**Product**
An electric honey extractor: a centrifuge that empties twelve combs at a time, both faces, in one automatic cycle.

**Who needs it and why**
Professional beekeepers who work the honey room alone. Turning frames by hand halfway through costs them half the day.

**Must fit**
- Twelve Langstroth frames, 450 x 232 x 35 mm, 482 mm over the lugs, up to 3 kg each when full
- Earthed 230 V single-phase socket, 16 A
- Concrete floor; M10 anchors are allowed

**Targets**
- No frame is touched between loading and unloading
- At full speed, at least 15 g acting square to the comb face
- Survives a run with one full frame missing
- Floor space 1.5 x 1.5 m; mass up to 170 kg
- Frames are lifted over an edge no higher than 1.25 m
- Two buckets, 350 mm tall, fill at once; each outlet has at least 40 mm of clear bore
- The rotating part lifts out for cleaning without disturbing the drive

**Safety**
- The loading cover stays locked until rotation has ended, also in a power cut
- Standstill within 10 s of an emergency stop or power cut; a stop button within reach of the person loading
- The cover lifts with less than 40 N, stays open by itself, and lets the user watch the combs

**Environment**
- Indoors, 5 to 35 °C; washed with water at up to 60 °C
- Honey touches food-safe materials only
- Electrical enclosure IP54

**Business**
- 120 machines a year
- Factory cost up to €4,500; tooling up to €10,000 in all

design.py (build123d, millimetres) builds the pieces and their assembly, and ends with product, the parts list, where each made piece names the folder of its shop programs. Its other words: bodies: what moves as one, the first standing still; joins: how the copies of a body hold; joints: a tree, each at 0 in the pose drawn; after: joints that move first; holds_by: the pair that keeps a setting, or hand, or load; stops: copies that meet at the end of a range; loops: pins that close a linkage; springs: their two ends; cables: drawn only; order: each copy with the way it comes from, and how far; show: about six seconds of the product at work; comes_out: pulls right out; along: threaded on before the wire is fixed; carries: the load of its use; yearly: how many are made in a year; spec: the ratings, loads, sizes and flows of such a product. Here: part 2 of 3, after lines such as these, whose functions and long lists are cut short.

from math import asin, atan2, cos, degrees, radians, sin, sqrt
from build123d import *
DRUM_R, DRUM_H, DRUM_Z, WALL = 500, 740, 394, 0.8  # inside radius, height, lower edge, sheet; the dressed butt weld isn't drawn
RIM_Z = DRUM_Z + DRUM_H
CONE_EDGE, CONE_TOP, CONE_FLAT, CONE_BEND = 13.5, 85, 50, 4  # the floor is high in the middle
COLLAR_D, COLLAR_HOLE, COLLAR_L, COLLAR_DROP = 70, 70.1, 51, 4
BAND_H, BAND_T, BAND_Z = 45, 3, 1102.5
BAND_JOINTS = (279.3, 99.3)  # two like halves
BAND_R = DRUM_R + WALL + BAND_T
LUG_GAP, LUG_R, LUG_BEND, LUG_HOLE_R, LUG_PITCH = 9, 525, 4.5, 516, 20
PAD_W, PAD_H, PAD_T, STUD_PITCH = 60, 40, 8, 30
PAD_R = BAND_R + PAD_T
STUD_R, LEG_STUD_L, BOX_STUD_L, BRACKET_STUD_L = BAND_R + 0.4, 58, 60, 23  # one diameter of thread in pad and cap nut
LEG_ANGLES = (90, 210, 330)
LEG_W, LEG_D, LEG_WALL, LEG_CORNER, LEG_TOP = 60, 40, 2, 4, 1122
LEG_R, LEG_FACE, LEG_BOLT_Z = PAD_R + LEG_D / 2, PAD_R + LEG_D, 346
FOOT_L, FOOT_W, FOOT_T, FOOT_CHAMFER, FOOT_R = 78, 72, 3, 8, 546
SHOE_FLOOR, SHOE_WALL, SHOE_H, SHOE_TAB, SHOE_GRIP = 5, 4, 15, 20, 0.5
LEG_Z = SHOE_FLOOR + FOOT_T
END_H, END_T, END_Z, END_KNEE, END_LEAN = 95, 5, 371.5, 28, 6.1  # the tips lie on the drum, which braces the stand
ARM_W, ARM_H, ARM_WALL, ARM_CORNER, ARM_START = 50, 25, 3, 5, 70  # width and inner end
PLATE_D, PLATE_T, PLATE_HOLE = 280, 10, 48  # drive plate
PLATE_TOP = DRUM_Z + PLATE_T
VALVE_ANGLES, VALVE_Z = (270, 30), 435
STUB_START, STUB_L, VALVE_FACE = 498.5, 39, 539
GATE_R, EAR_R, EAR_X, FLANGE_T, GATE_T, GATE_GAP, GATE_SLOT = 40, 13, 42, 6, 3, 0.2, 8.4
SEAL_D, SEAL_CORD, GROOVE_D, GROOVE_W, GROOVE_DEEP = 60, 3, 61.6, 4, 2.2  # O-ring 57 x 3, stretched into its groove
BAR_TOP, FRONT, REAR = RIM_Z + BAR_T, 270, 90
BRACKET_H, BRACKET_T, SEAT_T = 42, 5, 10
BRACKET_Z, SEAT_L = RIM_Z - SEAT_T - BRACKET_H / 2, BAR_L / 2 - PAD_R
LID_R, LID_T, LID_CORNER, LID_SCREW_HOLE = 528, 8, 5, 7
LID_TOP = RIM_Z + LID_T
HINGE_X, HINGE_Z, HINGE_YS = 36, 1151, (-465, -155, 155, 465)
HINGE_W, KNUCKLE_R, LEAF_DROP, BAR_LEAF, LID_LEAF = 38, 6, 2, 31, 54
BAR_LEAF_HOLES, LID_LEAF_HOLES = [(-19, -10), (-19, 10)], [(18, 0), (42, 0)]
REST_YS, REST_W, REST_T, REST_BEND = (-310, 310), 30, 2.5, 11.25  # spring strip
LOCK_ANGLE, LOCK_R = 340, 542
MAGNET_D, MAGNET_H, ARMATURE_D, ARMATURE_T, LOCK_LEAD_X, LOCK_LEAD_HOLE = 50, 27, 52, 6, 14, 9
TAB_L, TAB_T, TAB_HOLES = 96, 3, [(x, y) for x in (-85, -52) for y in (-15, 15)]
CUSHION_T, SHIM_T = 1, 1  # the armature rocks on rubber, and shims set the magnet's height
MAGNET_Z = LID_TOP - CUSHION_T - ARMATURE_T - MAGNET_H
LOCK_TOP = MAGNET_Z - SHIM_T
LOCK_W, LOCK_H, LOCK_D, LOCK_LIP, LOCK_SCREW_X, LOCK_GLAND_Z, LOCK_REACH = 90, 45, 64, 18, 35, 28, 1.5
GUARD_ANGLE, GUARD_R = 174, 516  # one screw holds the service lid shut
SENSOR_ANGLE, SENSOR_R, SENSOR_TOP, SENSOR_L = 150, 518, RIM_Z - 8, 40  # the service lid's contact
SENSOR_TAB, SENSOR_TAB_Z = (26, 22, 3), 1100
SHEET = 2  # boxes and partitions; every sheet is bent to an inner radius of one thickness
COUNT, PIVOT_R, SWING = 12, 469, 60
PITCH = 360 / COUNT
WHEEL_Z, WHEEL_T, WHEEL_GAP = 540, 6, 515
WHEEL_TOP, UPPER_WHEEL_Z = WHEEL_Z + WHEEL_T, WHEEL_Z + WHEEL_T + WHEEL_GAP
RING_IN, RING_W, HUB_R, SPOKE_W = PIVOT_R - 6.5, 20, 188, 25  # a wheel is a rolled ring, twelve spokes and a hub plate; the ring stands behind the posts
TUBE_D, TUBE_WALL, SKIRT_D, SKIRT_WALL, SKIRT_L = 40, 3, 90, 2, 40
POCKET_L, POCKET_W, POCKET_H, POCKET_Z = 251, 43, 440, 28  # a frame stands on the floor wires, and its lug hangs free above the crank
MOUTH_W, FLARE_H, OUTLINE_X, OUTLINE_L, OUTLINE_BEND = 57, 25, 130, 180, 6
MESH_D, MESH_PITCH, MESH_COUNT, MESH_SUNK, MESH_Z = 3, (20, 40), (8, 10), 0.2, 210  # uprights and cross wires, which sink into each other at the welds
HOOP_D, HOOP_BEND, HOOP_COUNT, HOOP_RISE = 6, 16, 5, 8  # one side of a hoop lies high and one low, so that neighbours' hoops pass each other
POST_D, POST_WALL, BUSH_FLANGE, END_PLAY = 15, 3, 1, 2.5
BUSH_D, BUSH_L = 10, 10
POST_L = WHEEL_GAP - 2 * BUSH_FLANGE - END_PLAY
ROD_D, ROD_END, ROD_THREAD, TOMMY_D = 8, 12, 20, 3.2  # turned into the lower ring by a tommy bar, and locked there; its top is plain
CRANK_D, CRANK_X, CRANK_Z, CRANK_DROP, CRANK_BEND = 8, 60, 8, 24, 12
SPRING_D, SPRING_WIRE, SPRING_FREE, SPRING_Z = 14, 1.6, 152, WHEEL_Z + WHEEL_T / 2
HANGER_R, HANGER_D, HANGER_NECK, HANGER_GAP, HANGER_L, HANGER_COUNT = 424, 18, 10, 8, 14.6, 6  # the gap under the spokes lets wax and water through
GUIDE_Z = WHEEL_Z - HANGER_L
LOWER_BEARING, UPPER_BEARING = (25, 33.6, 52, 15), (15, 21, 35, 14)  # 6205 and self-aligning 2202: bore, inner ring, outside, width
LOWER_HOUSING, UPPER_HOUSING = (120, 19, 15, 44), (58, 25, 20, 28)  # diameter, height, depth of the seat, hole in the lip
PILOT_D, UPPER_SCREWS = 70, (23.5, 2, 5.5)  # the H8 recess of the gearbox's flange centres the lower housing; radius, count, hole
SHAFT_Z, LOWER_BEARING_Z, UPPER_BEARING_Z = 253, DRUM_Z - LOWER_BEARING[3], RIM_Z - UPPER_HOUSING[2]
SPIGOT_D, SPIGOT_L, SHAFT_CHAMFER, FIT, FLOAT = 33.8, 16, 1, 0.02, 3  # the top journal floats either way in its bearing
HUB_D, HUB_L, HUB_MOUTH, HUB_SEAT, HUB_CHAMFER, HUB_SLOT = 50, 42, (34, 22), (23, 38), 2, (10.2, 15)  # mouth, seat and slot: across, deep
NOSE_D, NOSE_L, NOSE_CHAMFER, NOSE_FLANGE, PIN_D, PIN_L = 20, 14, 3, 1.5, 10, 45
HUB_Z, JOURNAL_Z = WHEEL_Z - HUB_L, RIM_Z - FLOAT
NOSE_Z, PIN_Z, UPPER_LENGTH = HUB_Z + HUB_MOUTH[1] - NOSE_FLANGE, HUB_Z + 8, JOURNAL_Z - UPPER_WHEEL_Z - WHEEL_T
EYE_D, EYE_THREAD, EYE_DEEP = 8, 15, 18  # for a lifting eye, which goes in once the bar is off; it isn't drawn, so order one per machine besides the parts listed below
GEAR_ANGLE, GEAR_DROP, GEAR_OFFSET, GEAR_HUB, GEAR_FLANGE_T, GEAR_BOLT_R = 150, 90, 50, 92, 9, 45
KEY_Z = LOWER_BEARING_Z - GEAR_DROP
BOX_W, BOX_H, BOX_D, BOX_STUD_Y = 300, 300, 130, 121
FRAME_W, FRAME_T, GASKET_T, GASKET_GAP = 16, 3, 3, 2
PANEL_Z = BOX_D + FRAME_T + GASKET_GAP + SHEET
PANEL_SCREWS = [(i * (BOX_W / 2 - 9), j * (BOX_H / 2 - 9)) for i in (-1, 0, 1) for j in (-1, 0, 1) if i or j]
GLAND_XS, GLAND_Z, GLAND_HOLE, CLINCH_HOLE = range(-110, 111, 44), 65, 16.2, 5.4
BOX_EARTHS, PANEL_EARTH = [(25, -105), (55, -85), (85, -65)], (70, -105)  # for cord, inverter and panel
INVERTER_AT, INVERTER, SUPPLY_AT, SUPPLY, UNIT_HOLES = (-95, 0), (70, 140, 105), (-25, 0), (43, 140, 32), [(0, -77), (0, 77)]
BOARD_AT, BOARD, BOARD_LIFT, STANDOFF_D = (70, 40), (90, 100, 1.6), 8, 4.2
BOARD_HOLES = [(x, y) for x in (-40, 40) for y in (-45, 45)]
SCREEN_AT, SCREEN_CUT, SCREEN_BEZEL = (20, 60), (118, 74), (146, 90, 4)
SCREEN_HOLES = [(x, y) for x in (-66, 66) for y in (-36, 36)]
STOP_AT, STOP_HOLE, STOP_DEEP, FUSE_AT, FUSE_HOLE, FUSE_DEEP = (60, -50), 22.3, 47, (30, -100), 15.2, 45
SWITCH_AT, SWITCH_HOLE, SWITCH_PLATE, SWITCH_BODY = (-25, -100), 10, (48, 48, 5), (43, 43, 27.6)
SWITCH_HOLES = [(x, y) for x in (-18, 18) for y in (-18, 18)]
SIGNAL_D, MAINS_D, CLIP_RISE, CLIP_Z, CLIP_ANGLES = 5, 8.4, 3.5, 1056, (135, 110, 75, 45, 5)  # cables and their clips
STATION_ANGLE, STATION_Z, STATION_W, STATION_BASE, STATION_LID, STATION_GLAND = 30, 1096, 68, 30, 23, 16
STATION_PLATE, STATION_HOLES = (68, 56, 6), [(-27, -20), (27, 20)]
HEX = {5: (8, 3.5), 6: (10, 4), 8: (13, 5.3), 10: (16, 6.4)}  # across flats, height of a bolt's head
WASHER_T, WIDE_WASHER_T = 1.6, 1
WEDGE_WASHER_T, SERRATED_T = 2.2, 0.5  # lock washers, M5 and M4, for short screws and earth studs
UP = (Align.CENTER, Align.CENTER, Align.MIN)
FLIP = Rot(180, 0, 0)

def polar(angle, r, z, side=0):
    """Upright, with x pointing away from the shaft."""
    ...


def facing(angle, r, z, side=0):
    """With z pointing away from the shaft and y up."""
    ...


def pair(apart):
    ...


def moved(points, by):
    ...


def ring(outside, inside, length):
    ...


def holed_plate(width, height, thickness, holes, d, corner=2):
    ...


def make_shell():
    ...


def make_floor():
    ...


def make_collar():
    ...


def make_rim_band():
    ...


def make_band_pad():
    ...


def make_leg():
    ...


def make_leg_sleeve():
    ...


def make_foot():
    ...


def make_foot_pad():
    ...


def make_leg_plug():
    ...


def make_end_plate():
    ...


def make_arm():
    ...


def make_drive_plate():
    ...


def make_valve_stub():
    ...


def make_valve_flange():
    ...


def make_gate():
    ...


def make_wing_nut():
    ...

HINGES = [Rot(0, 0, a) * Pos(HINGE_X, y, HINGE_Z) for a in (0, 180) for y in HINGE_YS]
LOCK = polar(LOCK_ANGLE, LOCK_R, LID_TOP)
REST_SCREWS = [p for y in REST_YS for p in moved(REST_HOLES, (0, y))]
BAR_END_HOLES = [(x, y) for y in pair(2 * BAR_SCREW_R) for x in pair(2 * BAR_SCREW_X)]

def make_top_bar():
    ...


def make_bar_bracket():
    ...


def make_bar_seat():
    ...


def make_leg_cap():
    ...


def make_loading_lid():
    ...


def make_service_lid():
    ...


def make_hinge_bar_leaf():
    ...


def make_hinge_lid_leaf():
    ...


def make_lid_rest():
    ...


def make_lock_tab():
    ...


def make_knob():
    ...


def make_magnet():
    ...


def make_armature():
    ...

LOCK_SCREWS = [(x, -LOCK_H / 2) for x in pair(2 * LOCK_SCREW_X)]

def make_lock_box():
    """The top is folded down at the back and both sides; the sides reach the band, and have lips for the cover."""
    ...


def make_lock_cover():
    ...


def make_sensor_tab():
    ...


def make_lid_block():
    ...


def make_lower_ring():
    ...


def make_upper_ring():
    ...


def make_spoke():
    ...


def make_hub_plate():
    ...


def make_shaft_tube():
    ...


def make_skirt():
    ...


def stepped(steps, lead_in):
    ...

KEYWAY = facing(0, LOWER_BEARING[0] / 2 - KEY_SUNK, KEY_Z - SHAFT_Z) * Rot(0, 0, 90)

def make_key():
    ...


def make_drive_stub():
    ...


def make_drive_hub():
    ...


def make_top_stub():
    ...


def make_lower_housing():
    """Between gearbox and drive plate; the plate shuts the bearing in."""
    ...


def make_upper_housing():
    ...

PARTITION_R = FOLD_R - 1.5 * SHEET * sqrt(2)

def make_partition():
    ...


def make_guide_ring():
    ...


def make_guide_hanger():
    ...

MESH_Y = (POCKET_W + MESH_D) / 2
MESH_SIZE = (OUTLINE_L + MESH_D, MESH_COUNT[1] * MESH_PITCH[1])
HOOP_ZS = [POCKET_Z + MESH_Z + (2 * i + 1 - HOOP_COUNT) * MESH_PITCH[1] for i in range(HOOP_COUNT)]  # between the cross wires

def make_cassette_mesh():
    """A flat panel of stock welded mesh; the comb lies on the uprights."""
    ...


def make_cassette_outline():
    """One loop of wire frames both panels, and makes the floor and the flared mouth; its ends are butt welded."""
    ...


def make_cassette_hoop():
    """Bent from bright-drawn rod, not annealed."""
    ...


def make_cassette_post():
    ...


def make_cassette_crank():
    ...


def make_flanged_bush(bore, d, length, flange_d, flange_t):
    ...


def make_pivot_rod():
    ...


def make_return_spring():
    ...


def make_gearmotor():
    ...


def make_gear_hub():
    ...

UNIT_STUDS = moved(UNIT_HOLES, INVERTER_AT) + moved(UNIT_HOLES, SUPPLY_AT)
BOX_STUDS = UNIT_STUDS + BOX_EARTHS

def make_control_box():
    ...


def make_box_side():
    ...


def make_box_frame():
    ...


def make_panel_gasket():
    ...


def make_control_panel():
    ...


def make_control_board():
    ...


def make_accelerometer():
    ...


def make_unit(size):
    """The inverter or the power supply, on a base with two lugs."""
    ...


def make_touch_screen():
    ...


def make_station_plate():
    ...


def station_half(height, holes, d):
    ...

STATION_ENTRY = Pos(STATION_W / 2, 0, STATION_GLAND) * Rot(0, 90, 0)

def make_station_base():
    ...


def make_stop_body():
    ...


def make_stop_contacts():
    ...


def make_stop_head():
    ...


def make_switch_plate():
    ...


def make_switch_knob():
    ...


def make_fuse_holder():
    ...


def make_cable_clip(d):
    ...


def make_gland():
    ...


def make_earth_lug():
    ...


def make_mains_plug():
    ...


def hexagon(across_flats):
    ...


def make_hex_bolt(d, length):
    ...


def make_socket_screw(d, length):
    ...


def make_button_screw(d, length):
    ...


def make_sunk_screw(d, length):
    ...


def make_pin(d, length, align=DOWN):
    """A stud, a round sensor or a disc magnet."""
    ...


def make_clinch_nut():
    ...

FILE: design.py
def make_cap_nut(d):
    with BuildPart() as nut:
        Cylinder(0.475 * HEX[d][0], 2 * d, align=UP)
        fillet(nut.edges().sort_by(Axis.Z)[-1], 0.46 * HEX[d][0])
        extrude(hexagon(HEX[d][0]), 0.8 * d)
        Cylinder(d / 2, 1.2 * d, align=UP, mode=Mode.SUBTRACT)
    return nut.part


def make_nut(d, across_flats, height, collar=0):
    with BuildPart() as nut:
        extrude(hexagon(across_flats), height)
        Cylinder(0.47 * across_flats, height + collar, align=UP)
        Hole(d / 2)
    return nut.part


def make_valve_seal():
    with BuildPart() as seal:
        Torus(SEAL_D / 2, SEAL_CORD / 2)
    return seal.part

CASSETTE_ANGLES = [i * PITCH for i in range(COUNT)]
CASSETTES = [polar(a, PIVOT_R, WHEEL_TOP) * Rot(0, 0, 180) for a in CASSETTE_ANGLES]
SPOKE_ANGLES = [a + PITCH / 2 for a in CASSETTE_ANGLES]
HANGERS = [polar(a, HANGER_R, WHEEL_Z) * FLIP for a in SPOKE_ANGLES[::COUNT // HANGER_COUNT]]
VALVES = [facing(a, VALVE_FACE, VALVE_Z) for a in VALVE_ANGLES]
GATE_TOP = GATE_GAP + GATE_T
PLATE, GEAR = polar(GEAR_ANGLE, 0, DRUM_Z), polar(GEAR_ANGLE, 0, LOWER_BEARING_Z)
GUARD = polar(GUARD_ANGLE, GUARD_R, LID_TOP)
STATION = facing(STATION_ANGLE, BAND_R + STATION_PLATE[2], STATION_Z)
LOCK_BOX = facing(LOCK_ANGLE, BAND_R, LOCK_TOP)
BOX = facing(REAR, LEG_FACE, BAND_Z - BOX_STUD_Y)
PANEL = BOX * Pos(0, 0, PANEL_Z)
STOPS = [PANEL * Pos(STOP_AT), STATION * Pos(0, 0, STATION_BASE + STATION_LID)]
GLANDS = [*[BOX * Pos(x, -BOX_H / 2, GLAND_Z) * Rot(90, 0, 0) for x in GLAND_XS],
          LOCK_BOX * Pos(LOCK_W / 2, -LOCK_H / 2, LOCK_GLAND_Z) * Rot(0, 90, 0), STATION * STATION_ENTRY]
MAINS_PLUG = Pos(0, 1000, 39.5 / 2) * Rot(90, 0, 0)
EARTHS = [BOX * Pos(*p, SHEET) for p in BOX_EARTHS] + [PANEL * Pos(*PANEL_EARTH, -SHEET) * FLIP]
DRUM_CLIPS = [facing(a, DRUM_R + WALL, CLIP_Z) for a in CLIP_ANGLES]
MOTOR_CLIPS, BRAKE_CLIPS = [[Pos(side * LEG_W / 2, LEG_R, z) * Rot(0, side * 90, 0) for z in (700, 450)] for side in (1, -1)]
STATION_CLIP = facing(STATION_ANGLE + 25, BAND_R, STATION_Z)

if __name__ == "__main__":
    def at(places, piece, shift=Pos()):
        return [place * shift * piece for place in places]

    def around(angles, r, z):
        return [polar(a, r, z) for a in angles]

    def outward(angles, r, z):
        return [facing(a, r, z) for a in angles]

    def bolted(angles, r, z):
        return [facing(a, r, z, side) for a in angles for side in pair(STUD_PITCH)]

    def on(place, points, z=0):
        return [place * Pos(x, y, z) for x, y in points]

    capped = bolted(LEG_ANGLES, LEG_FACE, LEG_BOLT_Z) + bolted(LEG_ANGLES[1:], LEG_FACE, BAND_Z) + bolted([FRONT], PAD_R + BRACKET_T, BAND_Z)
    in_the_box = bolted([REAR], LEG_FACE + SHEET, BAND_Z)
    lugs = [polar(a, LUG_HOLE_R, BAND_Z + z) * Rot(90, 0, 0) for a in BAND_JOINTS for z in pair(LUG_PITCH)]
    ears = [v * Pos(x, 0, 0) for v in VALVES for x in pair(2 * EAR_X)]
    lid_screws = [p for h in HINGES for p in on(h, LID_LEAF_HOLES, -LEAF_DROP)]
    under_lid = Pos(0, 0, RIM_Z - HINGE_Z + LEAF_DROP) * FLIP
    tab_screws = [p * FLIP for p in on(LOCK, TAB_HOLES, -LID_T)]
    upper_housing, gear_holes = polar(90, 0, RIM_Z) * FLIP, PolarLocations(GEAR_BOLT_R, 4, 45)
    bushes = [c * p for c in CASSETTES for p in (Pos(0, 0, BUSH_FLANGE) * FLIP, Pos(0, 0, BUSH_FLANGE + POST_L))]
    board_holes = on(BOX, moved(BOARD_HOLES, BOARD_AT))
    switch, fuse = on(PANEL, [SWITCH_AT, FUSE_AT])
    armature = LOCK * Pos(0, 0, -CUSHION_T - ARMATURE_T) * FLIP
    screen_holes, behind = on(PANEL, moved(SCREEN_HOLES, SCREEN_AT)), FLIP * Pos(0, 0, SHEET)
    sensor = polar(SENSOR_ANGLE, SENSOR_R, SENSOR_TAB_Z)
    washer, wide_washer = ring(16, 8.4, WASHER_T), ring(15, 5.3, WIDE_WASHER_T)
    rest_screws, magnet_bolt = on(Pos(), REST_SCREWS, BAR_TOP + REST_T), polar(LOCK_ANGLE, LOCK_R, LOCK_TOP - SHEET) * FLIP
    cover_screws, serrated_washer = on(LOCK_BOX, LOCK_SCREWS, LOCK_D + SHEET), ring(8, 4.3, SERRATED_T)
    lock_nut, lock_nut_m4, screw_m4 = make_nut(8, 13, 6.8, 2.4), make_nut(4, 7, 3.2, 1.8), make_button_screw(4, 8)

    assembly = Compound(children=[
        Pos(0, 0, DRUM_Z) * make_shell(),  # Shell-1
        Pos(0, 0, DRUM_Z) * make_floor(),  # Floor-1
        Pos(0, 0, DRUM_Z + CONE_TOP - COLLAR_DROP) * make_collar(),  # Collar-1
        *at(around(BAND_JOINTS, 0, BAND_Z), make_rim_band()),  # Rim band

        *at(lugs, make_hex_bolt(6, 20), Pos(0, 0, LUG_GAP / 2 + BAND_T)),  # Band bolt
        *at(lugs, make_cap_nut(6), FLIP * Pos(0, 0, LUG_GAP / 2 + BAND_T)),  # Band nut
        *at(outward([*LEG_ANGLES, FRONT], BAND_R, BAND_Z), make_band_pad()),  # Band pad
        *at(bolted(LEG_ANGLES[1:], STUD_R + LEG_STUD_L, BAND_Z), make_pin(8, LEG_STUD_L)),  # Leg stud
        *at(bolted([REAR], STUD_R + BOX_STUD_L, BAND_Z), make_pin(8, BOX_STUD_L)),  # Box stud
        *at(bolted([FRONT], STUD_R + BRACKET_STUD_L, BAND_Z), make_pin(8, BRACKET_STUD_L)),  # Bracket stud
        *at(around(LEG_ANGLES, LEG_R, LEG_Z), make_leg()),  # Leg
        *at([p for a in LEG_ANGLES for z in (LEG_BOLT_Z, BAND_Z) for p in bolted([a], PAD_R, z)], make_leg_sleeve()),  # Leg sleeve
        *at(around(LEG_ANGLES, FOOT_R, SHOE_FLOOR), make_foot()),  # Foot
        *at(around(LEG_ANGLES, FOOT_R, 0), make_foot_pad()),  # Foot pad
        *at(around(LEG_ANGLES[1:], LEG_R, LEG_TOP), make_leg_plug()),  # Leg plug
        polar(REAR, LEG_R, LEG_TOP) * make_leg_cap(),  # Leg cap-1
        *at(outward(LEG_ANGLES, PAD_R - END_T, END_Z), make_end_plate()),  # End plate
        *at(outward(LEG_ANGLES, ARM_START, DRUM_Z - ARM_H / 2), make_arm()),  # Arm
        PLATE * make_drive_plate(),  # Drive plate-1
        *at(bolted(LEG_ANGLES, PAD_R - END_T, LEG_BOLT_Z), make_socket_screw(8, 55), FLIP),  # Leg bolt
        *at(capped + [e * Pos(0, 0, GATE_TOP) for e in ears[::2]], washer),  # Washer
        *at(in_the_box, ring(24, 8.4, 2)),  # Box washer
        *at([p * Pos(0, 0, WASHER_T) for p in capped] + [p * Pos(0, 0, 2) for p in in_the_box], make_cap_nut(8)),  # Cap nut

        *at(outward(VALVE_ANGLES, STUB_START, VALVE_Z), make_valve_stub()),  # Valve stub
        *at(VALVES, make_valve_flange()),  # Valve flange
        *at(VALVES, make_valve_seal(), Pos(0, 0, SEAL_CORD / 2 - GROOVE_DEEP)),  # Valve seal
        *at(VALVES, make_gate(), Pos(0, 0, GATE_GAP)),  # Gate
        *at(ears, make_hex_bolt(8, 20), FLIP * Pos(0, 0, FLANGE_T)),  # Valve bolt
        *at(ears[::2], lock_nut, Pos(0, 0, GATE_TOP + WASHER_T)),  # Gate nut
        *at(ears[1::2], make_wing_nut(), Pos(0, 0, GATE_TOP)),  # Wing nut
        facing(FRONT, PAD_R, BRACKET_Z) * make_bar_bracket(),  # Bar bracket-1
        polar(FRONT, PAD_R + SEAT_L / 2, RIM_Z - SEAT_T) * make_bar_seat(),  # Bar seat-1
        Pos(0, 0, RIM_Z) * make_top_bar(),  # Top bar-1
        *at(on(Pos(), BAR_END_HOLES, BAR_TOP), make_socket_screw(8, 20)),  # Bar screw
        *at([Pos(0, y, BAR_TOP) for y in REST_YS], make_lid_rest()),  # Lid rest
        *at([*rest_screws, magnet_bolt], ring(9, 5.4, WEDGE_WASHER_T)),  # Wedge lock washer
        *at(rest_screws, make_hex_bolt(5, 12), Pos(0, 0, WEDGE_WASHER_T)),  # Rest screw
        Pos(0, 0, RIM_Z) * make_loading_lid(),  # Loading lid-1
        polar(180, 0, RIM_Z) * make_service_lid(),  # Service lid-1
        *at(HINGES, make_hinge_bar_leaf()),  # Hinge bar leaf
        *at(HINGES, make_hinge_lid_leaf()),  # Hinge lid leaf
        *at([p for h in HINGES for p in on(h, BAR_LEAF_HOLES, -LEAF_DROP)], make_sunk_screw(5, 12)),  # Hinge screw
        *at(lid_screws, make_sunk_screw(5, 25)),  # Lid screw
        *at([p * under_lid for p in lid_screws] + tab_screws + [polar(LOCK_ANGLE, LOCK_R, LOCK_TOP)], wide_washer),  # Wide washer
        *at(lid_screws, make_nut(5, 8, 4.7, 1.5), under_lid * Pos(0, 0, WIDE_WASHER_T)),  # Lid nut
        LOCK * make_lock_tab(),  # Lock tab-1
        *at(tab_screws, make_button_screw(5, 18), Pos(0, 0, WIDE_WASHER_T)),  # Tab screw
        *at(on(LOCK, TAB_HOLES, TAB_T), ring(10, 5.3, 1)),  # Tab washer
        *at(on(LOCK, TAB_HOLES, TAB_T + 1), make_cap_nut(5)),  # Tab nut
        LOCK * Pos(0, 0, TAB_T) * make_knob(),  # Knob-1
        LOCK * Pos(0, 0, -CUSHION_T) * ring(20, 5.3, CUSHION_T),  # Armature cushion-1
        armature * make_armature(),  # Armature-1
        armature * make_sunk_screw(4, 16),  # Armature screw-1
        polar(LOCK_ANGLE, LOCK_R, MAGNET_Z) * make_magnet(),  # Magnet-1
        magnet_bolt * Pos(0, 0, WEDGE_WASHER_T) * make_hex_bolt(5, 12),  # Magnet bolt-1
        LOCK_BOX * make_lock_box(),  # Lock box-1
        LOCK_BOX * make_lock_cover(),  # Lock cover-1
        *at(cover_screws, serrated_washer),  # Cover lock washer
        *at(cover_screws, screw_m4, Pos(0, 0, SERRATED_T)),  # Cover screw
        *at(on(LOCK_BOX, LOCK_SCREWS, LOCK_D), make_clinch_nut(), behind),  # Clinch nut
        polar(GUARD_ANGLE, BAND_R, RIM_Z) * Rot(90, 0, 0) * make_lid_block(),  # Lid block-1
        GUARD * make_button_screw(6, 16),  # Guard screw-1
        polar(SENSOR_ANGLE, BAND_R + SENSOR_TAB[0] / 2, SENSOR_TAB_Z) * make_sensor_tab(),  # Sensor tab-1
        polar(SENSOR_ANGLE, SENSOR_R, SENSOR_TOP) * make_pin(8, SENSOR_L),  # Lid sensor-1
        *at([sensor * Pos(0, 0, SENSOR_TAB[2]), sensor * FLIP], make_nut(8, 13, 4)),  # Sensor nut
        polar(SENSOR_ANGLE, SENSOR_R, RIM_Z) * FLIP * make_pin(10, 3, UP),  # Sensor magnet-1
        PLATE * FLIP * make_lower_housing(),  # Lower housing-1
        GEAR * ring(LOWER_BEARING[2], LOWER_BEARING[1] + 0.1, LOWER_BEARING[3]),  # Lower bearing outer-1
        GEAR * ring(LOWER_BEARING[1], LOWER_BEARING[0], LOWER_BEARING[3]),  # Lower bearing inner-1
        upper_housing * make_upper_housing(),  # Upper housing-1
        Pos(0, 0, UPPER_BEARING_Z) * ring(UPPER_BEARING[2], UPPER_BEARING[1] + 0.1, UPPER_BEARING[3]),  # Upper bearing outer-1
        Pos(0, 0, UPPER_BEARING_Z) * ring(UPPER_BEARING[1], UPPER_BEARING[0], UPPER_BEARING[3]),  # Upper bearing inner-1
        *at([upper_housing * p for p in PolarLocations(*UPPER_SCREWS[:2])], make_socket_screw(5, 35), Pos(0, 0, UPPER_HOUSING[1])),  # Upper housing screw
        Pos(0, 0, SHAFT_Z) * make_drive_stub(),  # Drive stub-1
        Pos(0, 0, SHAFT_Z) * KEYWAY * make_key(),  # Key-1
        facing(0, -PIN_L / 2, PIN_Z) * stepped([(PIN_D, PIN_L)], SHAFT_CHAMFER),  # Drive pin-1
        Pos(0, 0, HUB_Z) * make_drive_hub(),  # Drive hub-1
        Pos(0, 0, HUB_Z + HUB_MOUTH[1]) * FLIP * make_flanged_bush(NOSE_D, HUB_SEAT[0], 16.5, 30, NOSE_FLANGE),  # Hub bush-1
        Pos(0, 0, WHEEL_TOP) * make_shaft_tube(),  # Shaft tube-1
        Pos(0, 0, JOURNAL_Z) * FLIP * make_top_stub(),  # Top stub-1
        Pos(0, 0, WHEEL_Z) * make_lower_ring(),  # Lower ring-1
        Pos(0, 0, UPPER_WHEEL_Z) * make_upper_ring(),  # Upper ring-1
        *at([Pos(0, 0, z) for z in (WHEEL_Z, UPPER_WHEEL_Z)], make_hub_plate()),  # Hub plate
        *at([p for z in (WHEEL_Z, UPPER_WHEEL_Z) for p in outward(SPOKE_ANGLES, HUB_R, z + WHEEL_T / 2)], make_spoke()),  # Spoke
        Pos(0, 0, WHEEL_Z - SKIRT_L) * make_skirt(),  # Skirt-1
        *at(around(SPOKE_ANGLES, PARTITION_R, WHEEL_TOP), make_partition()),  # Partition
        Pos(0, 0, GUIDE_Z) * make_guide_ring(),  # Guide ring-1
        *at(HANGERS, make_guide_hanger()),  # Guide hanger
        *at(HANGERS, ring(18, 6.4, WASHER_T), Pos(0, 0, HANGER_L)),  # Guide washer
        *at(HANGERS, make_hex_bolt(6, 12), Pos(0, 0, HANGER_L + WASHER_T)),  # Guide screw
        *at(CASSETTES, make_cassette_post(), Pos(0, 0, BUSH_FLANGE)),  # Cassette post
        *at([c * Pos(0, 0, z) for c in CASSETTES for z in HOOP_ZS], make_cassette_hoop()),  # Cassette hoop
        *at([c * Pos(OUTLINE_X, 0, POCKET_Z + MESH_Z) * Rot(0, 0, a) for c in CASSETTES for a in (0, 180)], make_cassette_mesh(), Pos(0, MESH_Y, 0)),  # Cassette mesh
        *at(CASSETTES, make_cassette_outline(), Pos(OUTLINE_X, 0, POCKET_Z)),  # Cassette outline
        *at(CASSETTES, make_cassette_crank()),  # Cassette crank
        *at(bushes, make_flanged_bush(ROD_D, BUSH_D, BUSH_L, 15, BUSH_FLANGE)),  # Pivot bush
        *at(CASSETTES, make_pivot_rod(), Pos(0, 0, -WHEEL_T - ROD_END)),  # Pivot rod
        *at(CASSETTES, lock_nut, FLIP * Pos(0, 0, WHEEL_T)),  # Pivot nut
        *at(outward(CASSETTE_ANGLES, HUB_R, SPRING_Z), make_return_spring()),  # Return spring
        GEAR * make_gearmotor(),  # Gearmotor-1
        Pos(0, 0, KEY_Z) * make_gear_hub(),  # Gear hub-1
        *at([PLATE * p for p in gear_holes], make_hex_bolt(10, 50), Pos(0, 0, PLATE_T)),  # Gear bolt
        *at([GEAR * p for p in gear_holes], make_nut(10, 16, 8.4, 3), FLIP * Pos(0, 0, GEAR_FLANGE_T)),  # Gear nut
        BOX * make_control_box(),  # Control box-1
        *at([BOX * Pos(x, 0, SHEET) * Rot(0, -90, 0) for x in (SHEET - BOX_W / 2, BOX_W / 2)], make_box_side()),  # Box side
        BOX * Pos(0, 0, BOX_D) * make_box_frame(),  # Box frame-1
        BOX * Pos(0, 0, BOX_D + FRAME_T) * make_panel_gasket(),  # Panel gasket-1
        PANEL * Pos(0, 0, -SHEET) * make_control_panel(),  # Control panel-1
        *at(on(PANEL, PANEL_SCREWS), screw_m4),  # Panel screw
        BOX * Pos(*INVERTER_AT, SHEET) * make_unit(INVERTER),  # Inverter-1
        BOX * Pos(*SUPPLY_AT, SHEET) * make_unit(SUPPLY),  # Power supply-1
        *at(on(BOX, BOX_STUDS) + [PANEL * Pos(PANEL_EARTH) * FLIP], make_pin(4, 12, UP)),  # Clinch stud
        *at(on(BOX, UNIT_STUDS, SHEET + 3), lock_nut_m4),  # Inverter nut
        *at(EARTHS, serrated_washer),  # Earth washer
        *at(EARTHS, make_earth_lug(), Pos(0, 0, SERRATED_T)),  # Earth lug
        *at(EARTHS, lock_nut_m4, Pos(0, 0, SERRATED_T + 1)),  # Earth nut
        *at(board_holes, ring(STANDOFF_D, 3, BOARD_LIFT)),  # Standoff
        BOX * Pos(*BOARD_AT, BOARD_LIFT) * make_control_board(),  # Control board-1
        BOX * Pos(*BOARD_AT, BOARD_LIFT + BOARD[2]) * make_accelerometer(),  # Accelerometer-1
        *at(board_holes, make_button_screw(3, 6), Pos(0, 0, BOARD_LIFT + BOARD[2])),  # Board screw
        PANEL * Pos(SCREEN_AT) * make_touch_screen(),  # Touch screen-1
        *at(screen_holes, make_button_screw(4, 12), Pos(0, 0, SCREEN_BEZEL[2])),  # Screen screw
        *at(screen_holes, lock_nut_m4, behind),  # Screen nut

        STATION * Pos(0, 0, -STATION_PLATE[2]) * make_station_plate(),  # Station plate-1
        STATION * make_station_base(),  # Station base-1
        STOPS[1] * FLIP * station_half(STATION_LID, [(0, 0)], STOP_HOLE),  # Station lid-1
        *at(on(STATION, STATION_HOLES, SHEET), screw_m4),  # Station screw
        *at(STOPS, make_stop_body()),  # Emergency stop
        *at(STOPS, make_stop_head()),  # Stop head
        *at(STOPS, ring(29, 22, 6), behind),  # Stop nut
        *at(STOPS, make_stop_contacts()),  # Stop contacts
        switch * behind * holed_plate(*SWITCH_BODY, SWITCH_HOLES, 4),  # Main switch-1
        switch * make_switch_plate(),  # Switch plate-1
        switch * make_switch_knob(),  # Switch knob-1
        *at(on(switch, SWITCH_HOLES, SWITCH_PLATE[2]), make_button_screw(4, 16)),  # Switch screw
        fuse * make_fuse_holder(),  # Fuse holder-1
        fuse * behind * make_nut(15, 19, 4),  # Fuse nut-1
        *at(GLANDS, make_gland()),  # Gland
        *at(GLANDS, make_nut(16, 22, 5), behind),  # Gland nut
        *at([*DRUM_CLIPS, STATION_CLIP, *BRAKE_CLIPS], make_cable_clip(SIGNAL_D)),  # Small clip
        *at(MOTOR_CLIPS, make_cable_clip(MAINS_D)),  # Large clip
        MAINS_PLUG * make_mains_plug(),  # Mains plug-1
    ])

STEEL, SPRING_STEEL = "stainless steel 304", "stainless spring steel 301"
OUT, IN, ABOVE, BELOW = 1, -1, [0, 0, 1], [0, 0, -1]


def made(name, finish="brushed stainless steel", material=STEEL, **more):
    return {name: {"folder": name.lower().replace(" ", "_"), "material": material, "finish": finish, **more}}


def bought(name, sold_as, finish="stainless steel", material=STEEL, **more):
    return {name: {"bought": sold_as, "material": material, "finish": finish, **more}}


def thread(male, d, pitch, start, end, xs=(0,)):
    return [{"male": male, "d": d, "pitch": pitch, "from": [x, 0, start], "to": [x, 0, end]} for x in xs]


def ids(name, last, first=1):
    return [f"{name}-{i}" for i in range(first, last + 1)]

def nth(name, group, each):
    """The copies that belong to one of several like groups."""
    return ids(name, group * each, (group - 1) * each + 1)


def way(angle, sense=OUT):
    return [sense * cos(radians(angle)), sense * sin(radians(angle)), 0]


def spot(place, x=0, y=0, z=0):
    return list((place * Pos(x, y, z)).position)


def put(copies, source=None, travel=40):
    copies = [copies] if isinstance(copies, str) else copies
    return {"put": copies, "from": source, "travel": travel} if source else {"put": copies}


def group(name, *steps):
    return {"group": name, "steps": list(steps)}


def lead(d, colour, *points):
    return {"d": d, "finish": f"{colour} plastic", "through": [["stand", point, heading] for point, heading in points]}


TWELVE, LEGS, TAPS = range(1, COUNT + 1), list(enumerate(LEG_ANGLES, 1)), list(enumerate(VALVE_ANGLES, 1))
GEARMOTOR = "worm gearmotor size 50, ratio 7.5, 0.75 kW, 230 V three-phase, hollow shaft 25, with spring-applied brake 6 N m 24 V 25 W and pulse sensor"
HINGE = "stainless torque hinge 85 x 38, offset 2, 1.5 N m"
MAGNET = "permanent holding magnet 50 x 27, 400 N, energise to release, 24 V 9 W, with armature and door contact"
STOP = "22 mm emergency stop, mushroom 40, twist release, 2 NC, 6 A 250 V, IP65"
STATION_BOX = "yellow box for one 22 mm button, 68 x 68 x 53, IP65"
SWITCH = "2-pole cam main switch 0-1, 16 A 250 V, front 48 x 48, IP65"
FUSE = "panel fuse holder 6.3 x 32, 16 A 250 V, IP65, with slow ceramic fuse 12.5 A"
GLAND = "nylon cable gland M16 x 1.5 with locknut"
LIDS = [("loading lid", "Loading lid-1", 1, 133), ("service lid", "Service lid-1", 2, 95)]  # and how far each opens


def lid_parts(i):
    return nth("Hinge lid leaf", i, 4) + nth("Lid screw", i, 8) + nth("Wide washer", i, 8) + nth("Lid nut", i, 8)


def cassette_parts(i):
    return [*[f"Cassette {p}-{i}" for p in ("post", "outline", "crank")], *nth("Cassette mesh", i, 2), *nth("Cassette hoop", i, HOOP_COUNT), *nth("Pivot bush", i, 2)]


def lid_steps(i, *more):
    hinges = [put([a, b], ABOVE) for a, b in zip(nth("Hinge bar leaf", i, 4), nth("Hinge lid leaf", i, 4))]
    return [group(LIDS[i - 1][0], put(LIDS[i - 1][1]), *hinges, put(nth("Lid screw", i, 8), ABOVE), put(nth("Wide washer", i, 8), BELOW), put(nth("Lid nut", i, 8), BELOW), *more),
            put("@" + LIDS[i - 1][0], ABOVE, 120), put(nth("Hinge screw", i, 8), ABOVE)]


def capped_steps(numbers, angle):
    return [put([f"Washer-{n}" for n in numbers], way(angle)), put([f"Cap nut-{n}" for n in numbers], way(angle))]


def stop_steps(i, angle):
    return [put([f"Emergency stop-{i}", f"Stop head-{i}"], way(angle)), put(f"Stop nut-{i}", way(angle, IN)), put(f"Stop contacts-{i}", way(angle, IN))]


def in_box(x, y, z, heading):
    return spot(BOX, x, y, z), heading


def through(gland, *depths):
    """Points on a gland's axis, heading inward if the depths fall."""
    heading = list((gland * Pos(0, 0, 1 if depths[0] < depths[-1] else -1)).position - gland.position)
    return [(spot(gland, z=z), heading) for z in depths]


def clipped(clips, d, sense):
    """Points in the clips' eyes, heading along their x or against it."""
    return [(spot(c, z=CLIP_RISE + d / 2), list((c * Pos(sense, 0, 0)).position - c.position)) for c in clips]


def lug(i, heading):
    return spot(EARTHS[i], -16, 0, 2.5), way(heading)


def on_board(x, y, heading):
    return in_box(BOARD_AT[0] + x, BOARD_AT[1] + y, TERMINAL_Z, heading)


def from_board(x, gland):
    """From a terminal on the board's lower edge out through a gland."""
    return [on_board(x, -BOARD_EDGE[1], BELOW), *through(GLANDS[gland], -8, 25, 40)]


# The cord goes through the main switch, and its live core through the fuse, to the inverter and on to the 24 V supply.
# Box, inverter and panel each have an earth stud; the motor's cable has four cores and earths the frame.
# One contact of each emergency stop and both lid contacts lie in series with the inverter's safe stop input. The stops' other contacts
# feed the brake's coil: a stop or a power cut halts the loaded basket in about 7 s, and with a lid open it still turns by hand for loading.
# The lid magnet holds without power. The board frees it only once the motor's pulses have ended.
POWER_Y, SIGNAL_X, SWITCH_Z = INVERTER_AT[1] - INVERTER[1] / 2, INVERTER_AT[0] + INVERTER[0] / 2, PANEL_Z - SHEET - SWITCH_BODY[2]
TERMINAL_Z, BOARD_EDGE = BOARD_LIFT + BOARD[2] + 3, BOARD_HOLES[-1]
CORD_END = in_box(SWITCH_AT[0], SWITCH_AT[1] - 6, SWITCH_Z, way(REAR))
MOTOR_ENDS = [(spot(GEAR, x, -GEAR_OFFSET - 124, -GEAR_DROP), way(GEAR_ANGLE + 90)) for x in (165, 200)]
CABLES = [
    lead(MAINS_D, "black", (spot(MAINS_PLUG, z=62), way(FRONT)), ([0, 780, 40], [0, -1, 0.6]), *through(GLANDS[2], 60, 25, -8), CORD_END),
    lead(2.8, "brown", in_box(SWITCH_AT[0] + 8, SWITCH_AT[1] + 8, SWITCH_Z, way(FRONT)), in_box(FUSE_AT[0] - 6.5, FUSE_AT[1], SWITCH_Z, way(180))),
    lead(2.8, "brown", in_box(*FUSE_AT, PANEL_Z - FUSE_DEEP, way(FRONT)), in_box(-30, -100, 50, way(0)), in_box(SIGNAL_X - 6, POWER_Y, 50, ABOVE)),
    lead(2.8, "blue", in_box(SWITCH_AT[0] - 8, SWITCH_AT[1] + 8, SWITCH_Z, way(FRONT)), in_box(SIGNAL_X - 14, POWER_Y, 50, ABOVE)),
    lead(2.8, "green", (CORD_END[0], way(FRONT)), lug(0, 180)),
    lead(2.8, "green", lug(1, 0), in_box(-40, -100, 20, way(0)), in_box(SIGNAL_X - 10, POWER_Y, 25, ABOVE)),
    lead(2.8, "green", lug(2, 0), in_box(45, -75, 60, way(REAR)), lug(3, 180)),
    lead(6, "black", in_box(SIGNAL_X - 6, POWER_Y, 36, BELOW), in_box(SUPPLY_AT[0] - 12, POWER_Y, 24, ABOVE)),
    lead(SIGNAL_D, "red", in_box(SUPPLY_AT[0] + SUPPLY[0] / 2, BOARD_AT[1] - 20, TERMINAL_Z, way(180)), on_board(-BOARD_EDGE[0], -20, way(180))),
    lead(MAINS_D, "grey", in_box(GLAND_XS[1] - 24, POWER_Y, GLAND_Z, BELOW), *through(GLANDS[1], -8, 25, 60), *clipped(MOTOR_CLIPS, MAINS_D, 1),
         ([20, 440, 300], [-0.4, -1, 0]), MOTOR_ENDS[0]),
    lead(SIGNAL_D, "grey", *from_board(-9, 3), *clipped(BRAKE_CLIPS, SIGNAL_D, -1), ([-40, 440, 300], [-0.2, -1, 0]), MOTOR_ENDS[1]),
    lead(SIGNAL_D, "red", in_box(*STOP_AT, PANEL_Z - STOP_DEEP, way(FRONT)), in_box(130, 0, 40, ABOVE), on_board(BOARD_EDGE[0], -20, way(0))),
    lead(SIGNAL_D, "red", on_board(-27, -BOARD_EDGE[1], BELOW), in_box(0, -112, 35, way(0)), in_box(-80, -112, 40, way(0)), *through(GLANDS[0], -8, 25, 40),
         ([190, 560, 790], [1, -1, 0.5]), ([215, 480, 1000], ABOVE), *clipped([STATION_CLIP], SIGNAL_D, -1), *through(GLANDS[7], 30, -8), (spot(STOPS[1], 5, 0, -37), way(STATION_ANGLE - 90))),
    lead(6, "grey", on_board(-BOARD_EDGE[0], 11, way(0)), in_box(5, BOARD_AT[1] + 11, 45, [1, 1, 0]), in_box(SIGNAL_X, BOARD_AT[1] + 11, 60, way(0))),
    lead(SIGNAL_D, "grey", on_board(0, BOARD_EDGE[1], ABOVE), in_box(*SCREEN_AT, PANEL_Z - 16, way(REAR))),
    lead(SIGNAL_D, "grey", *from_board(9, 4), ([-130, 535, 790], [-1, -0.5, 0.5]),
         ([-215, 470, 980], ABOVE), *clipped(DRUM_CLIPS[1:2], SIGNAL_D, -1), (spot(polar(REAR, BAND_R + 3, CLIP_Z)), way(0)), *clipped(DRUM_CLIPS[2:], SIGNAL_D, -1),
         *through(GLANDS[6], 30, -10), *[(spot(polar(LOCK_ANGLE, LOCK_R, z, LOCK_LEAD_X)), ABOVE) for z in (LOCK_TOP - 8, MAGNET_Z)]),
    lead(SIGNAL_D, "grey", *from_board(24, 5), ([-220, 530, 830], [-1, -0.8, 1]),
         *clipped(DRUM_CLIPS[:1], SIGNAL_D, 1), (spot(polar(SENSOR_ANGLE, SENSOR_R, SENSOR_TOP - SENSOR_L)), ABOVE)),
]

product = {
    "name": "Self-turning honey extractor, 12 cassettes",
    "yearly": 120,
    "pieces": {k: v for piece in [
        *[made(n, "polished stainless steel") for n in ("Shell", "Floor", "Collar", "Valve stub", "Gate", "Drive hub", "Shaft tube", "Upper ring", "Hub plate",
                                                        "Spoke", "Skirt", "Partition", "Guide hanger", "Cassette post", "Cassette hoop", "Cassette outline", "Cassette crank")],
        made("Lower ring", "polished stainless steel", threads=[{"male": False, "d": ROD_D, "pitch": 1.25, "from": spot(p), "to": spot(p, z=WHEEL_T)}
                                                                for p in PolarLocations(PIVOT_R, COUNT)]),
        made("Pivot rod", threads=thread(True, ROD_D, 1.25, 0, ROD_THREAD)),
        made("Top stub", "polished stainless steel", threads=thread(False, EYE_D, 1.25, 0, EYE_THREAD)),
        made("Lid rest", "polished stainless steel", SPRING_STEEL), made("Return spring", "stainless steel", SPRING_STEEL),
        made("Valve flange", "polished stainless steel", threads=thread(False, 8, 1.25, -FLANGE_T, 0, pair(2 * EAR_X))),
        made("Rim band", threads=[{"male": False, "d": 6, "pitch": 1, "from": [LUG_HOLE_R, LUG_GAP / 2, z], "to": [LUG_HOLE_R, LUG_GAP / 2 + BAND_T, z]} for z in pair(LUG_PITCH)]),
        made("Band pad", threads=thread(False, 8, 1.25, 0, PAD_T, pair(STUD_PITCH))),
        *[made(n) for n in ("Leg", "Leg sleeve", "Foot", "Leg cap", "End plate", "Arm", "Drive plate", "Top bar", "Bar bracket", "Bar seat",
                            "Lock tab", "Lock box", "Lock cover", "Lid block", "Lower housing", "Upper housing", "Drive stub", "Sensor tab",
                            "Control box", "Box side", "Box frame", "Control panel", "Station plate")],
        made("Loading lid", "clear", "acrylic"), made("Service lid", "clear", "acrylic"),
        made("Foot pad", "black rubber", "rubber EPDM"), made("Guide ring", "white plastic", "acetal (POM)"), made("Panel gasket", "black rubber", "foam"),
        made("Control board", "green plastic", "FR4"),
        *[bought(n, size) for n, size in {  # screws without a lock nut or lock washer go in with food-grade threadlocker, for which there is no join
            "Band bolt": "ISO4017 M6x20", "Band nut": "DIN1587 M6", "Leg bolt": "ISO4762 M8x55", "Box washer": "large washer ISO7093 M8, 24 x 2, stainless",
            "Leg stud": f"ROD M8x{LEG_STUD_L}", "Box stud": f"ROD M8x{BOX_STUD_L}", "Bracket stud": f"ROD M8x{BRACKET_STUD_L}",
            "Washer": "ISO7089 M8", "Cap nut": "DIN1587 M8", "Valve bolt": "ISO4017 M8x20", "Gate nut": "ISO7040 M8", "Bar screw": "ISO4762 M8x20",
            "Rest screw": "ISO4017 M5x12", "Hinge screw": "ISO10642 M5x12", "Lid screw": "ISO10642 M5x25", "Lid nut": "ISO7040 M5",
            "Wide washer": "large washer ISO7093 M5, 15 x 1, stainless", "Tab screw": "ISO7380 M5x18", "Tab washer": "ISO7089 M5", "Tab nut": "DIN1587 M5",
            "Magnet bolt": "ISO4017 M5x12", "Cover screw": "ISO7380 M4x8", "Upper housing screw": "ISO4762 M5x35", "Armature screw": "ISO10642 M4x16",
            "Pivot nut": "ISO7040 M8", "Gear bolt": "ISO4017 M10x50", "Gear nut": "ISO7040 M10", "Panel screw": "ISO7380 M4x8", "Station screw": "ISO7380 M4x8",
            "Guard screw": "ISO7380 M6x16", "Drive pin": "ISO2338 10x45", "Guide screw": "ISO4017 M6x12", "Guide washer": "large washer ISO7093 M6, 18 x 1.6, stainless",
            "Inverter nut": "ISO10511 M4", "Earth nut": "ISO10511 M4", "Screen nut": "ISO10511 M4",
            "Screen screw": "ISO7380 M4x12", "Switch screw": "ISO7380 M4x16", "Board screw": "ISO7380 M3x6",
            "Sensor nut": "ISO4035 M8x1", "Hinge bar leaf": HINGE, "Hinge lid leaf": HINGE}.items()],
        *[bought(n, size, material="stainless steel 420")  # hardened and passivated, the kind that is sold for 304 sheet
          for n, size in (("Clinch nut", "CLINCH M4"), ("Clinch stud", "STUD M4x12"), ("Standoff", "STANDOFF M3x8"))],
        bought("Wedge lock washer", "wedge lock washer pair DIN 25201 M5, 5.4 x 9 x 2.2, stainless", material="stainless steel 316"),
        *[bought(n, "serrated lock washer DIN 6798 M4, stainless") for n in ("Cover lock washer", "Earth washer")],
        *[bought(f"{end} bearing {part}", size, material="stainless steel 420") for part in ("outer", "inner")  # sealed, of 440C, with food-grade grease
          for end, size in (("Lower", "BEARING 6205"), ("Upper", "self-aligning ball bearing 2202-2RS, 15 x 35 x 14"))],
        bought("Cassette mesh", f"welded wire mesh 20 x 40, wire 3, stainless, flat, cut to {MESH_SIZE[0]} x {MESH_SIZE[1]}", "polished stainless steel"),
        bought("Lid sensor", "reed switch M8 x 1 x 40, stainless, IP67, shut within 10 mm of its magnet", threads=thread(True, 8, 1, 0, -SENSOR_L)),
        bought("Sensor magnet", "MAGNET 10x3", "nickel", "neodymium"), bought("Armature cushion", "rubber washer 5.3 x 20 x 1", "black rubber", "rubber EPDM"),
        *[bought(n, f"self-adhesive cable clip 16 x 16 for {d} mm", "grey plastic", "PA6") for n, d in (("Small clip", SIGNAL_D), ("Large clip", MAINS_D))],
        bought("Wing nut", "wing nut, American form, M8, span 31, stainless", threads=thread(False, 8, 1.25, 0, 5.5)),
        bought("Earth lug", "stamped crimp eye DIN 46234, 4-2.5", "tin", "copper"),
        bought("Valve seal", "ORING 57x3", "white rubber", "silicone"),
        bought("Leg plug", "tube end plug 60 x 40 x 2, short", "black plastic", "polyethylene"),
        bought("Pivot bush", "flanged plain bush 8 x 10 x 10, flange 15, food-grade acetal", "white plastic", "acetal (POM)"),
        bought("Hub bush", "flanged plain bush 20 x 23 x 16.5, flange 30, food-grade acetal", "white plastic", "acetal (POM)"),
        bought("Key", "parallel key DIN6885 A 8 x 7 x 50, steel C45", "bright steel", "steel C45"),
        bought("Knob", "mushroom knob 27 mm, tapped M4", "nickel", "zinc", threads=thread(False, 4, 0.7, 0, 7)),
        bought("Magnet", MAGNET, "zinc steel", "mild steel", grams=330, threads=thread(False, 5, 0.8, 0, 12)),
        bought("Armature", MAGNET, "zinc steel", "mild steel", grams=100),
        bought("Gearmotor", GEARMOTOR, "grey paint", "aluminium", grams=15000), bought("Gear hub", GEARMOTOR, "bright steel", "steel C45", grams=550),
        bought("Inverter", "frequency inverter 230 V 0.75 kW, with DC braking, motor overload trip and safe stop input", "dark grey plastic", "PC-ABS V0", grams=900),
        bought("Power supply", "potted power supply 230 V to 24 V 60 W, class II, with two lugs", "white plastic", "PC-ABS V0", grams=400),
        bought("Station base", STATION_BOX, "grey plastic", "ABS"), bought("Station lid", STATION_BOX, "yellow plastic", "ABS"),
        bought("Touch screen", "serial touch display 4.3 inch, 24 V 1.5 W, IP65 front with gasket", "black plastic", "ABS", grams=180),
        bought("Accelerometer", "accelerometer module 13 x 18 x 3, three axes, 2 g, reads from 0 Hz", "green plastic", "FR4"),
        bought("Emergency stop", STOP, "yellow plastic", "PA6", grams=30, threads=thread(True, 22, 1.5, -13, 0)),
        bought("Stop head", STOP, "red plastic", "PA6", grams=14), bought("Stop nut", STOP, "grey plastic", "PA6", threads=thread(False, 22, 1.5, 0, 6)),
        bought("Stop contacts", STOP, "grey plastic", "PA6", grams=17),
        bought("Main switch", SWITCH, "black plastic", "PA6", grams=60,
               threads=[{"male": False, "d": 4, "pitch": 0.7, "from": [x, y, 0], "to": [x, y, 12]} for x, y in SWITCH_HOLES]),
        bought("Switch plate", SWITCH, "grey plastic", "ABS"), bought("Switch knob", SWITCH, "black plastic", "PA6"),
        bought("Fuse holder", FUSE, "black plastic", "PBT-GF30 V0", grams=15, threads=thread(True, 15, 1, -12, 0)),
        bought("Fuse nut", FUSE, "black plastic", "PBT-GF30 V0", threads=thread(False, 15, 1, 0, 4)),
        bought("Gland", GLAND, "grey plastic", "PA6", threads=thread(True, 16, 1.5, 0, -8)),
        bought("Gland nut", GLAND, "grey plastic", "PA6", threads=thread(False, 16, 1.5, 0, 5)),
        bought("Mains plug", "earthed mains plug CEE 7/7, 16 A 250 V, on 3 m of cord 3 x 1.5 mm2", "black plastic", "PVC", grams=60),
    ] for k, v in piece.items()},
    "bodies": {
        "stand": [],
        "basket": ["Drive stub-1", "Key-1", "Gear hub-1", "Drive pin-1", "Drive hub-1", "Hub bush-1", "Shaft tube-1", "Top stub-1", "Lower ring-1", "Upper ring-1", "Skirt-1",
                   "Lower bearing inner-1", "Upper bearing inner-1", *ids("Hub plate", 2), *ids("Spoke", 2 * COUNT),
                   *[c for n in ("Guide hanger", "Guide washer", "Guide screw") for c in ids(n, HANGER_COUNT)],
                   *[c for n in ("Partition", "Pivot rod", "Pivot nut", "Return spring") for c in ids(n, COUNT)]],
        "guide": ["Guide ring-1"],
        **{f"cassette {i}": cassette_parts(i) for i in TWELVE},
        "loading lid": ["Loading lid-1", *lid_parts(1), "Lock tab-1", "Knob-1", "Armature-1", "Armature cushion-1", "Armature screw-1",
                        *ids("Tab screw", 4), *ids("Tab washer", 4), *ids("Tab nut", 4), *ids("Wide washer", 20, 17)],
        "service lid": ["Service lid-1", *lid_parts(2), "Sensor magnet-1"],
        **{f"gate {i}": [f"Gate-{i}"] for i, _ in TAPS}, **{f"wing nut {i}": [f"Wing nut-{i}"] for i, _ in TAPS},
        "guard screw": ["Guard screw-1"], **{f"stop head {i}": [f"Stop head-{i}"] for i in (1, 2)}, "switch knob": ["Switch knob-1"],
    },

    "joins": [
        *[[a, b, "weld"] for a, b in [  # TIG, but the cassettes' crossings are resistance welds
            ("Floor-1", "Shell-1"), ("Collar-1", "Floor-1"), ("Lock box-1", "Rim band-1"), ("Bar seat-1", "Bar bracket-1"), ("Leg cap-1", "Leg-1"),
            ("Sensor tab-1", "Rim band-2"), ("Lid block-1", "Rim band-2"), ("Station plate-1", "Rim band-1"),
            ("Box frame-1", "Control box-1"), *[(side, p) for side in ids("Box side", 2) for p in ("Control box-1", "Box frame-1")],
            *[(f"Band pad-{pad}", f"Rim band-{half}") for pad, half in ((1, 1), (2, 2), (3, 1), (4, 2))],
            *[p for i, _ in TAPS for p in ((f"Valve stub-{i}", "Shell-1"), (f"Valve flange-{i}", f"Valve stub-{i}"))],
            *[p for i, _ in LEGS for p in ((f"Foot-{i}", f"Leg-{i}"), (f"Arm-{i}", "Drive plate-1"), (f"End plate-{i}", f"Arm-{i}"), (f"End plate-{i}", "Shell-1"))],
            *[(sleeve, f"Leg-{i}") for i, _ in LEGS for sleeve in nth("Leg sleeve", i, 4)],
            ("Drive hub-1", "Hub plate-1"), ("Skirt-1", "Hub plate-1"), ("Top stub-1", "Hub plate-2"), *[("Shaft tube-1", p) for p in ids("Hub plate", 2)],
            *[seam for w, rim in ((1, "Lower ring-1"), (2, "Upper ring-1")) for spoke, partition in zip(nth("Spoke", w, COUNT), ids("Partition", COUNT))
              for seam in ((spoke, f"Hub plate-{w}"), (spoke, rim), (partition, spoke), (partition, rim))],
            *zip(ids("Guide hanger", HANGER_COUNT), ids("Spoke", COUNT)[::COUNT // HANGER_COUNT]),
            *[(p, f"Cassette post-{i}") for i in TWELVE for p in (f"Cassette crank-{i}", *nth("Cassette hoop", i, HOOP_COUNT))],
            *[(p, mesh) for i in TWELVE for mesh in nth("Cassette mesh", i, 2) for p in (f"Cassette outline-{i}", *nth("Cassette hoop", i, HOOP_COUNT))]]],
        *[[a, b, "press"] for a, b in [
            ("Leg plug-1", "Leg-2"), ("Leg plug-2", "Leg-3"), *[(f"Foot pad-{i}", f"Foot-{i}") for i, _ in LEGS],
            ("Upper bearing outer-1", "Upper housing-1"), ("Lower bearing inner-1", "Drive stub-1"), ("Drive pin-1", "Drive stub-1"), ("Hub bush-1", "Drive hub-1"),
            *[(c, "Control box-1") for c in ids("Standoff", 4) + ids("Clinch stud", 7)],  # clinched
            ("Clinch stud-8", "Control panel-1"), *[(c, "Lock box-1") for c in ids("Clinch nut", 2)],
            *[(bush, f"Cassette post-{i}") for i in TWELVE for bush in nth("Pivot bush", i, 2)]]],
        *[[half, "Shell-1", "clamp"] for half in ids("Rim band", 2)],
        ["Hub bush-1", "Drive stub-1", "rests"], ["Sensor magnet-1", "Service lid-1", "glue"], ["Panel gasket-1", "Box frame-1", "glue"],
        ["Accelerometer-1", "Control board-1", "glue"],  # soldered
        *[[c, "Shell-1", "glue"] for c in ids("Small clip", 5)], ["Small clip-6", "Rim band-1", "glue"],
        *[[c, "Leg-1", "glue"] for c in ids("Large clip", 2) + ids("Small clip", 8, 7)],
    ],
    "joints": [
        {"name": "spin", "type": "hinge", "on": "stand", "moves": "basket", "at": [0, 0, PLATE_TOP], "axis": ABOVE},
        {"name": "guide", "type": "hinge", "on": "basket", "moves": "guide", "at": [0, 0, WHEEL_Z], "axis": ABOVE},
        # From about 30 rpm all cassettes fly out on the side to which they lag; here the first leads, and the guide ring takes the others along
        *[{"name": f"swing {i}", "type": "hinge", "on": "basket", "moves": f"cassette {i}", "at": spot(c), "axis": ABOVE,
           **({"range": [-SWING, SWING]} if i == 1 else {})} for i, c in zip(TWELVE, CASSETTES)],
        *[{"name": name, "type": "hinge", "on": "stand", "moves": name, "at": spot(HINGES[4 * i - 4]), "axis": way(90 + 180 * i), "range": [0, opens],
           "holds_by": [f"Hinge bar leaf-{4 * i}", f"Hinge lid leaf-{4 * i}"], **({"after": {"guard screw": 17 * 360}} if i == 2 else {})} for name, _, i, opens in LIDS],
        {"name": "guard screw", "type": "screw", "on": "stand", "moves": "guard screw", "at": spot(GUARD), "axis": ABOVE, "pitch": 1, "range": [0, 17 * 360], "comes_out": True},
        *[{"name": f"wing nut {i}", "type": "screw", "on": "stand", "moves": f"wing nut {i}", "at": spot(VALVES[i - 1], EAR_X), "axis": way(a),
           "pitch": 1.25, "range": [0, 9 * 360], "comes_out": True} for i, a in TAPS],
        *[{"name": f"gate {i}", "type": "hinge", "on": "stand", "moves": f"gate {i}", "at": spot(VALVES[i - 1], -EAR_X), "axis": way(a), "range": [0, 344],
           "after": {f"wing nut {i}": 360}, "holds_by": [f"Valve seal-{i}", f"Gate-{i}"]} for i, a in TAPS],
        *[{"name": name, "type": "slide", "on": "stand", "moves": f"stop head {i}", "at": spot(STOPS[i - 1]), "axis": way(a, IN), "range": [0, 5]}
          for name, i, a in (("emergency stop", 1, REAR), ("station stop", 2, STATION_ANGLE))],
        {"name": "main switch", "type": "hinge", "on": "stand", "moves": "switch knob", "at": spot(PANEL, *SWITCH_AT), "axis": way(REAR, IN), "range": [0, 60]},
    ],

    "loops": [{"between": ["guide", f"cassette {i}"], "type": "slot", "at": spot(c, CRANK_X, 0, GUIDE_Z - WHEEL_TOP), "axis": ABOVE, "along": way(a)}
              for i, c, a in zip(TWELVE, CASSETTES, CASSETTE_ANGLES)],
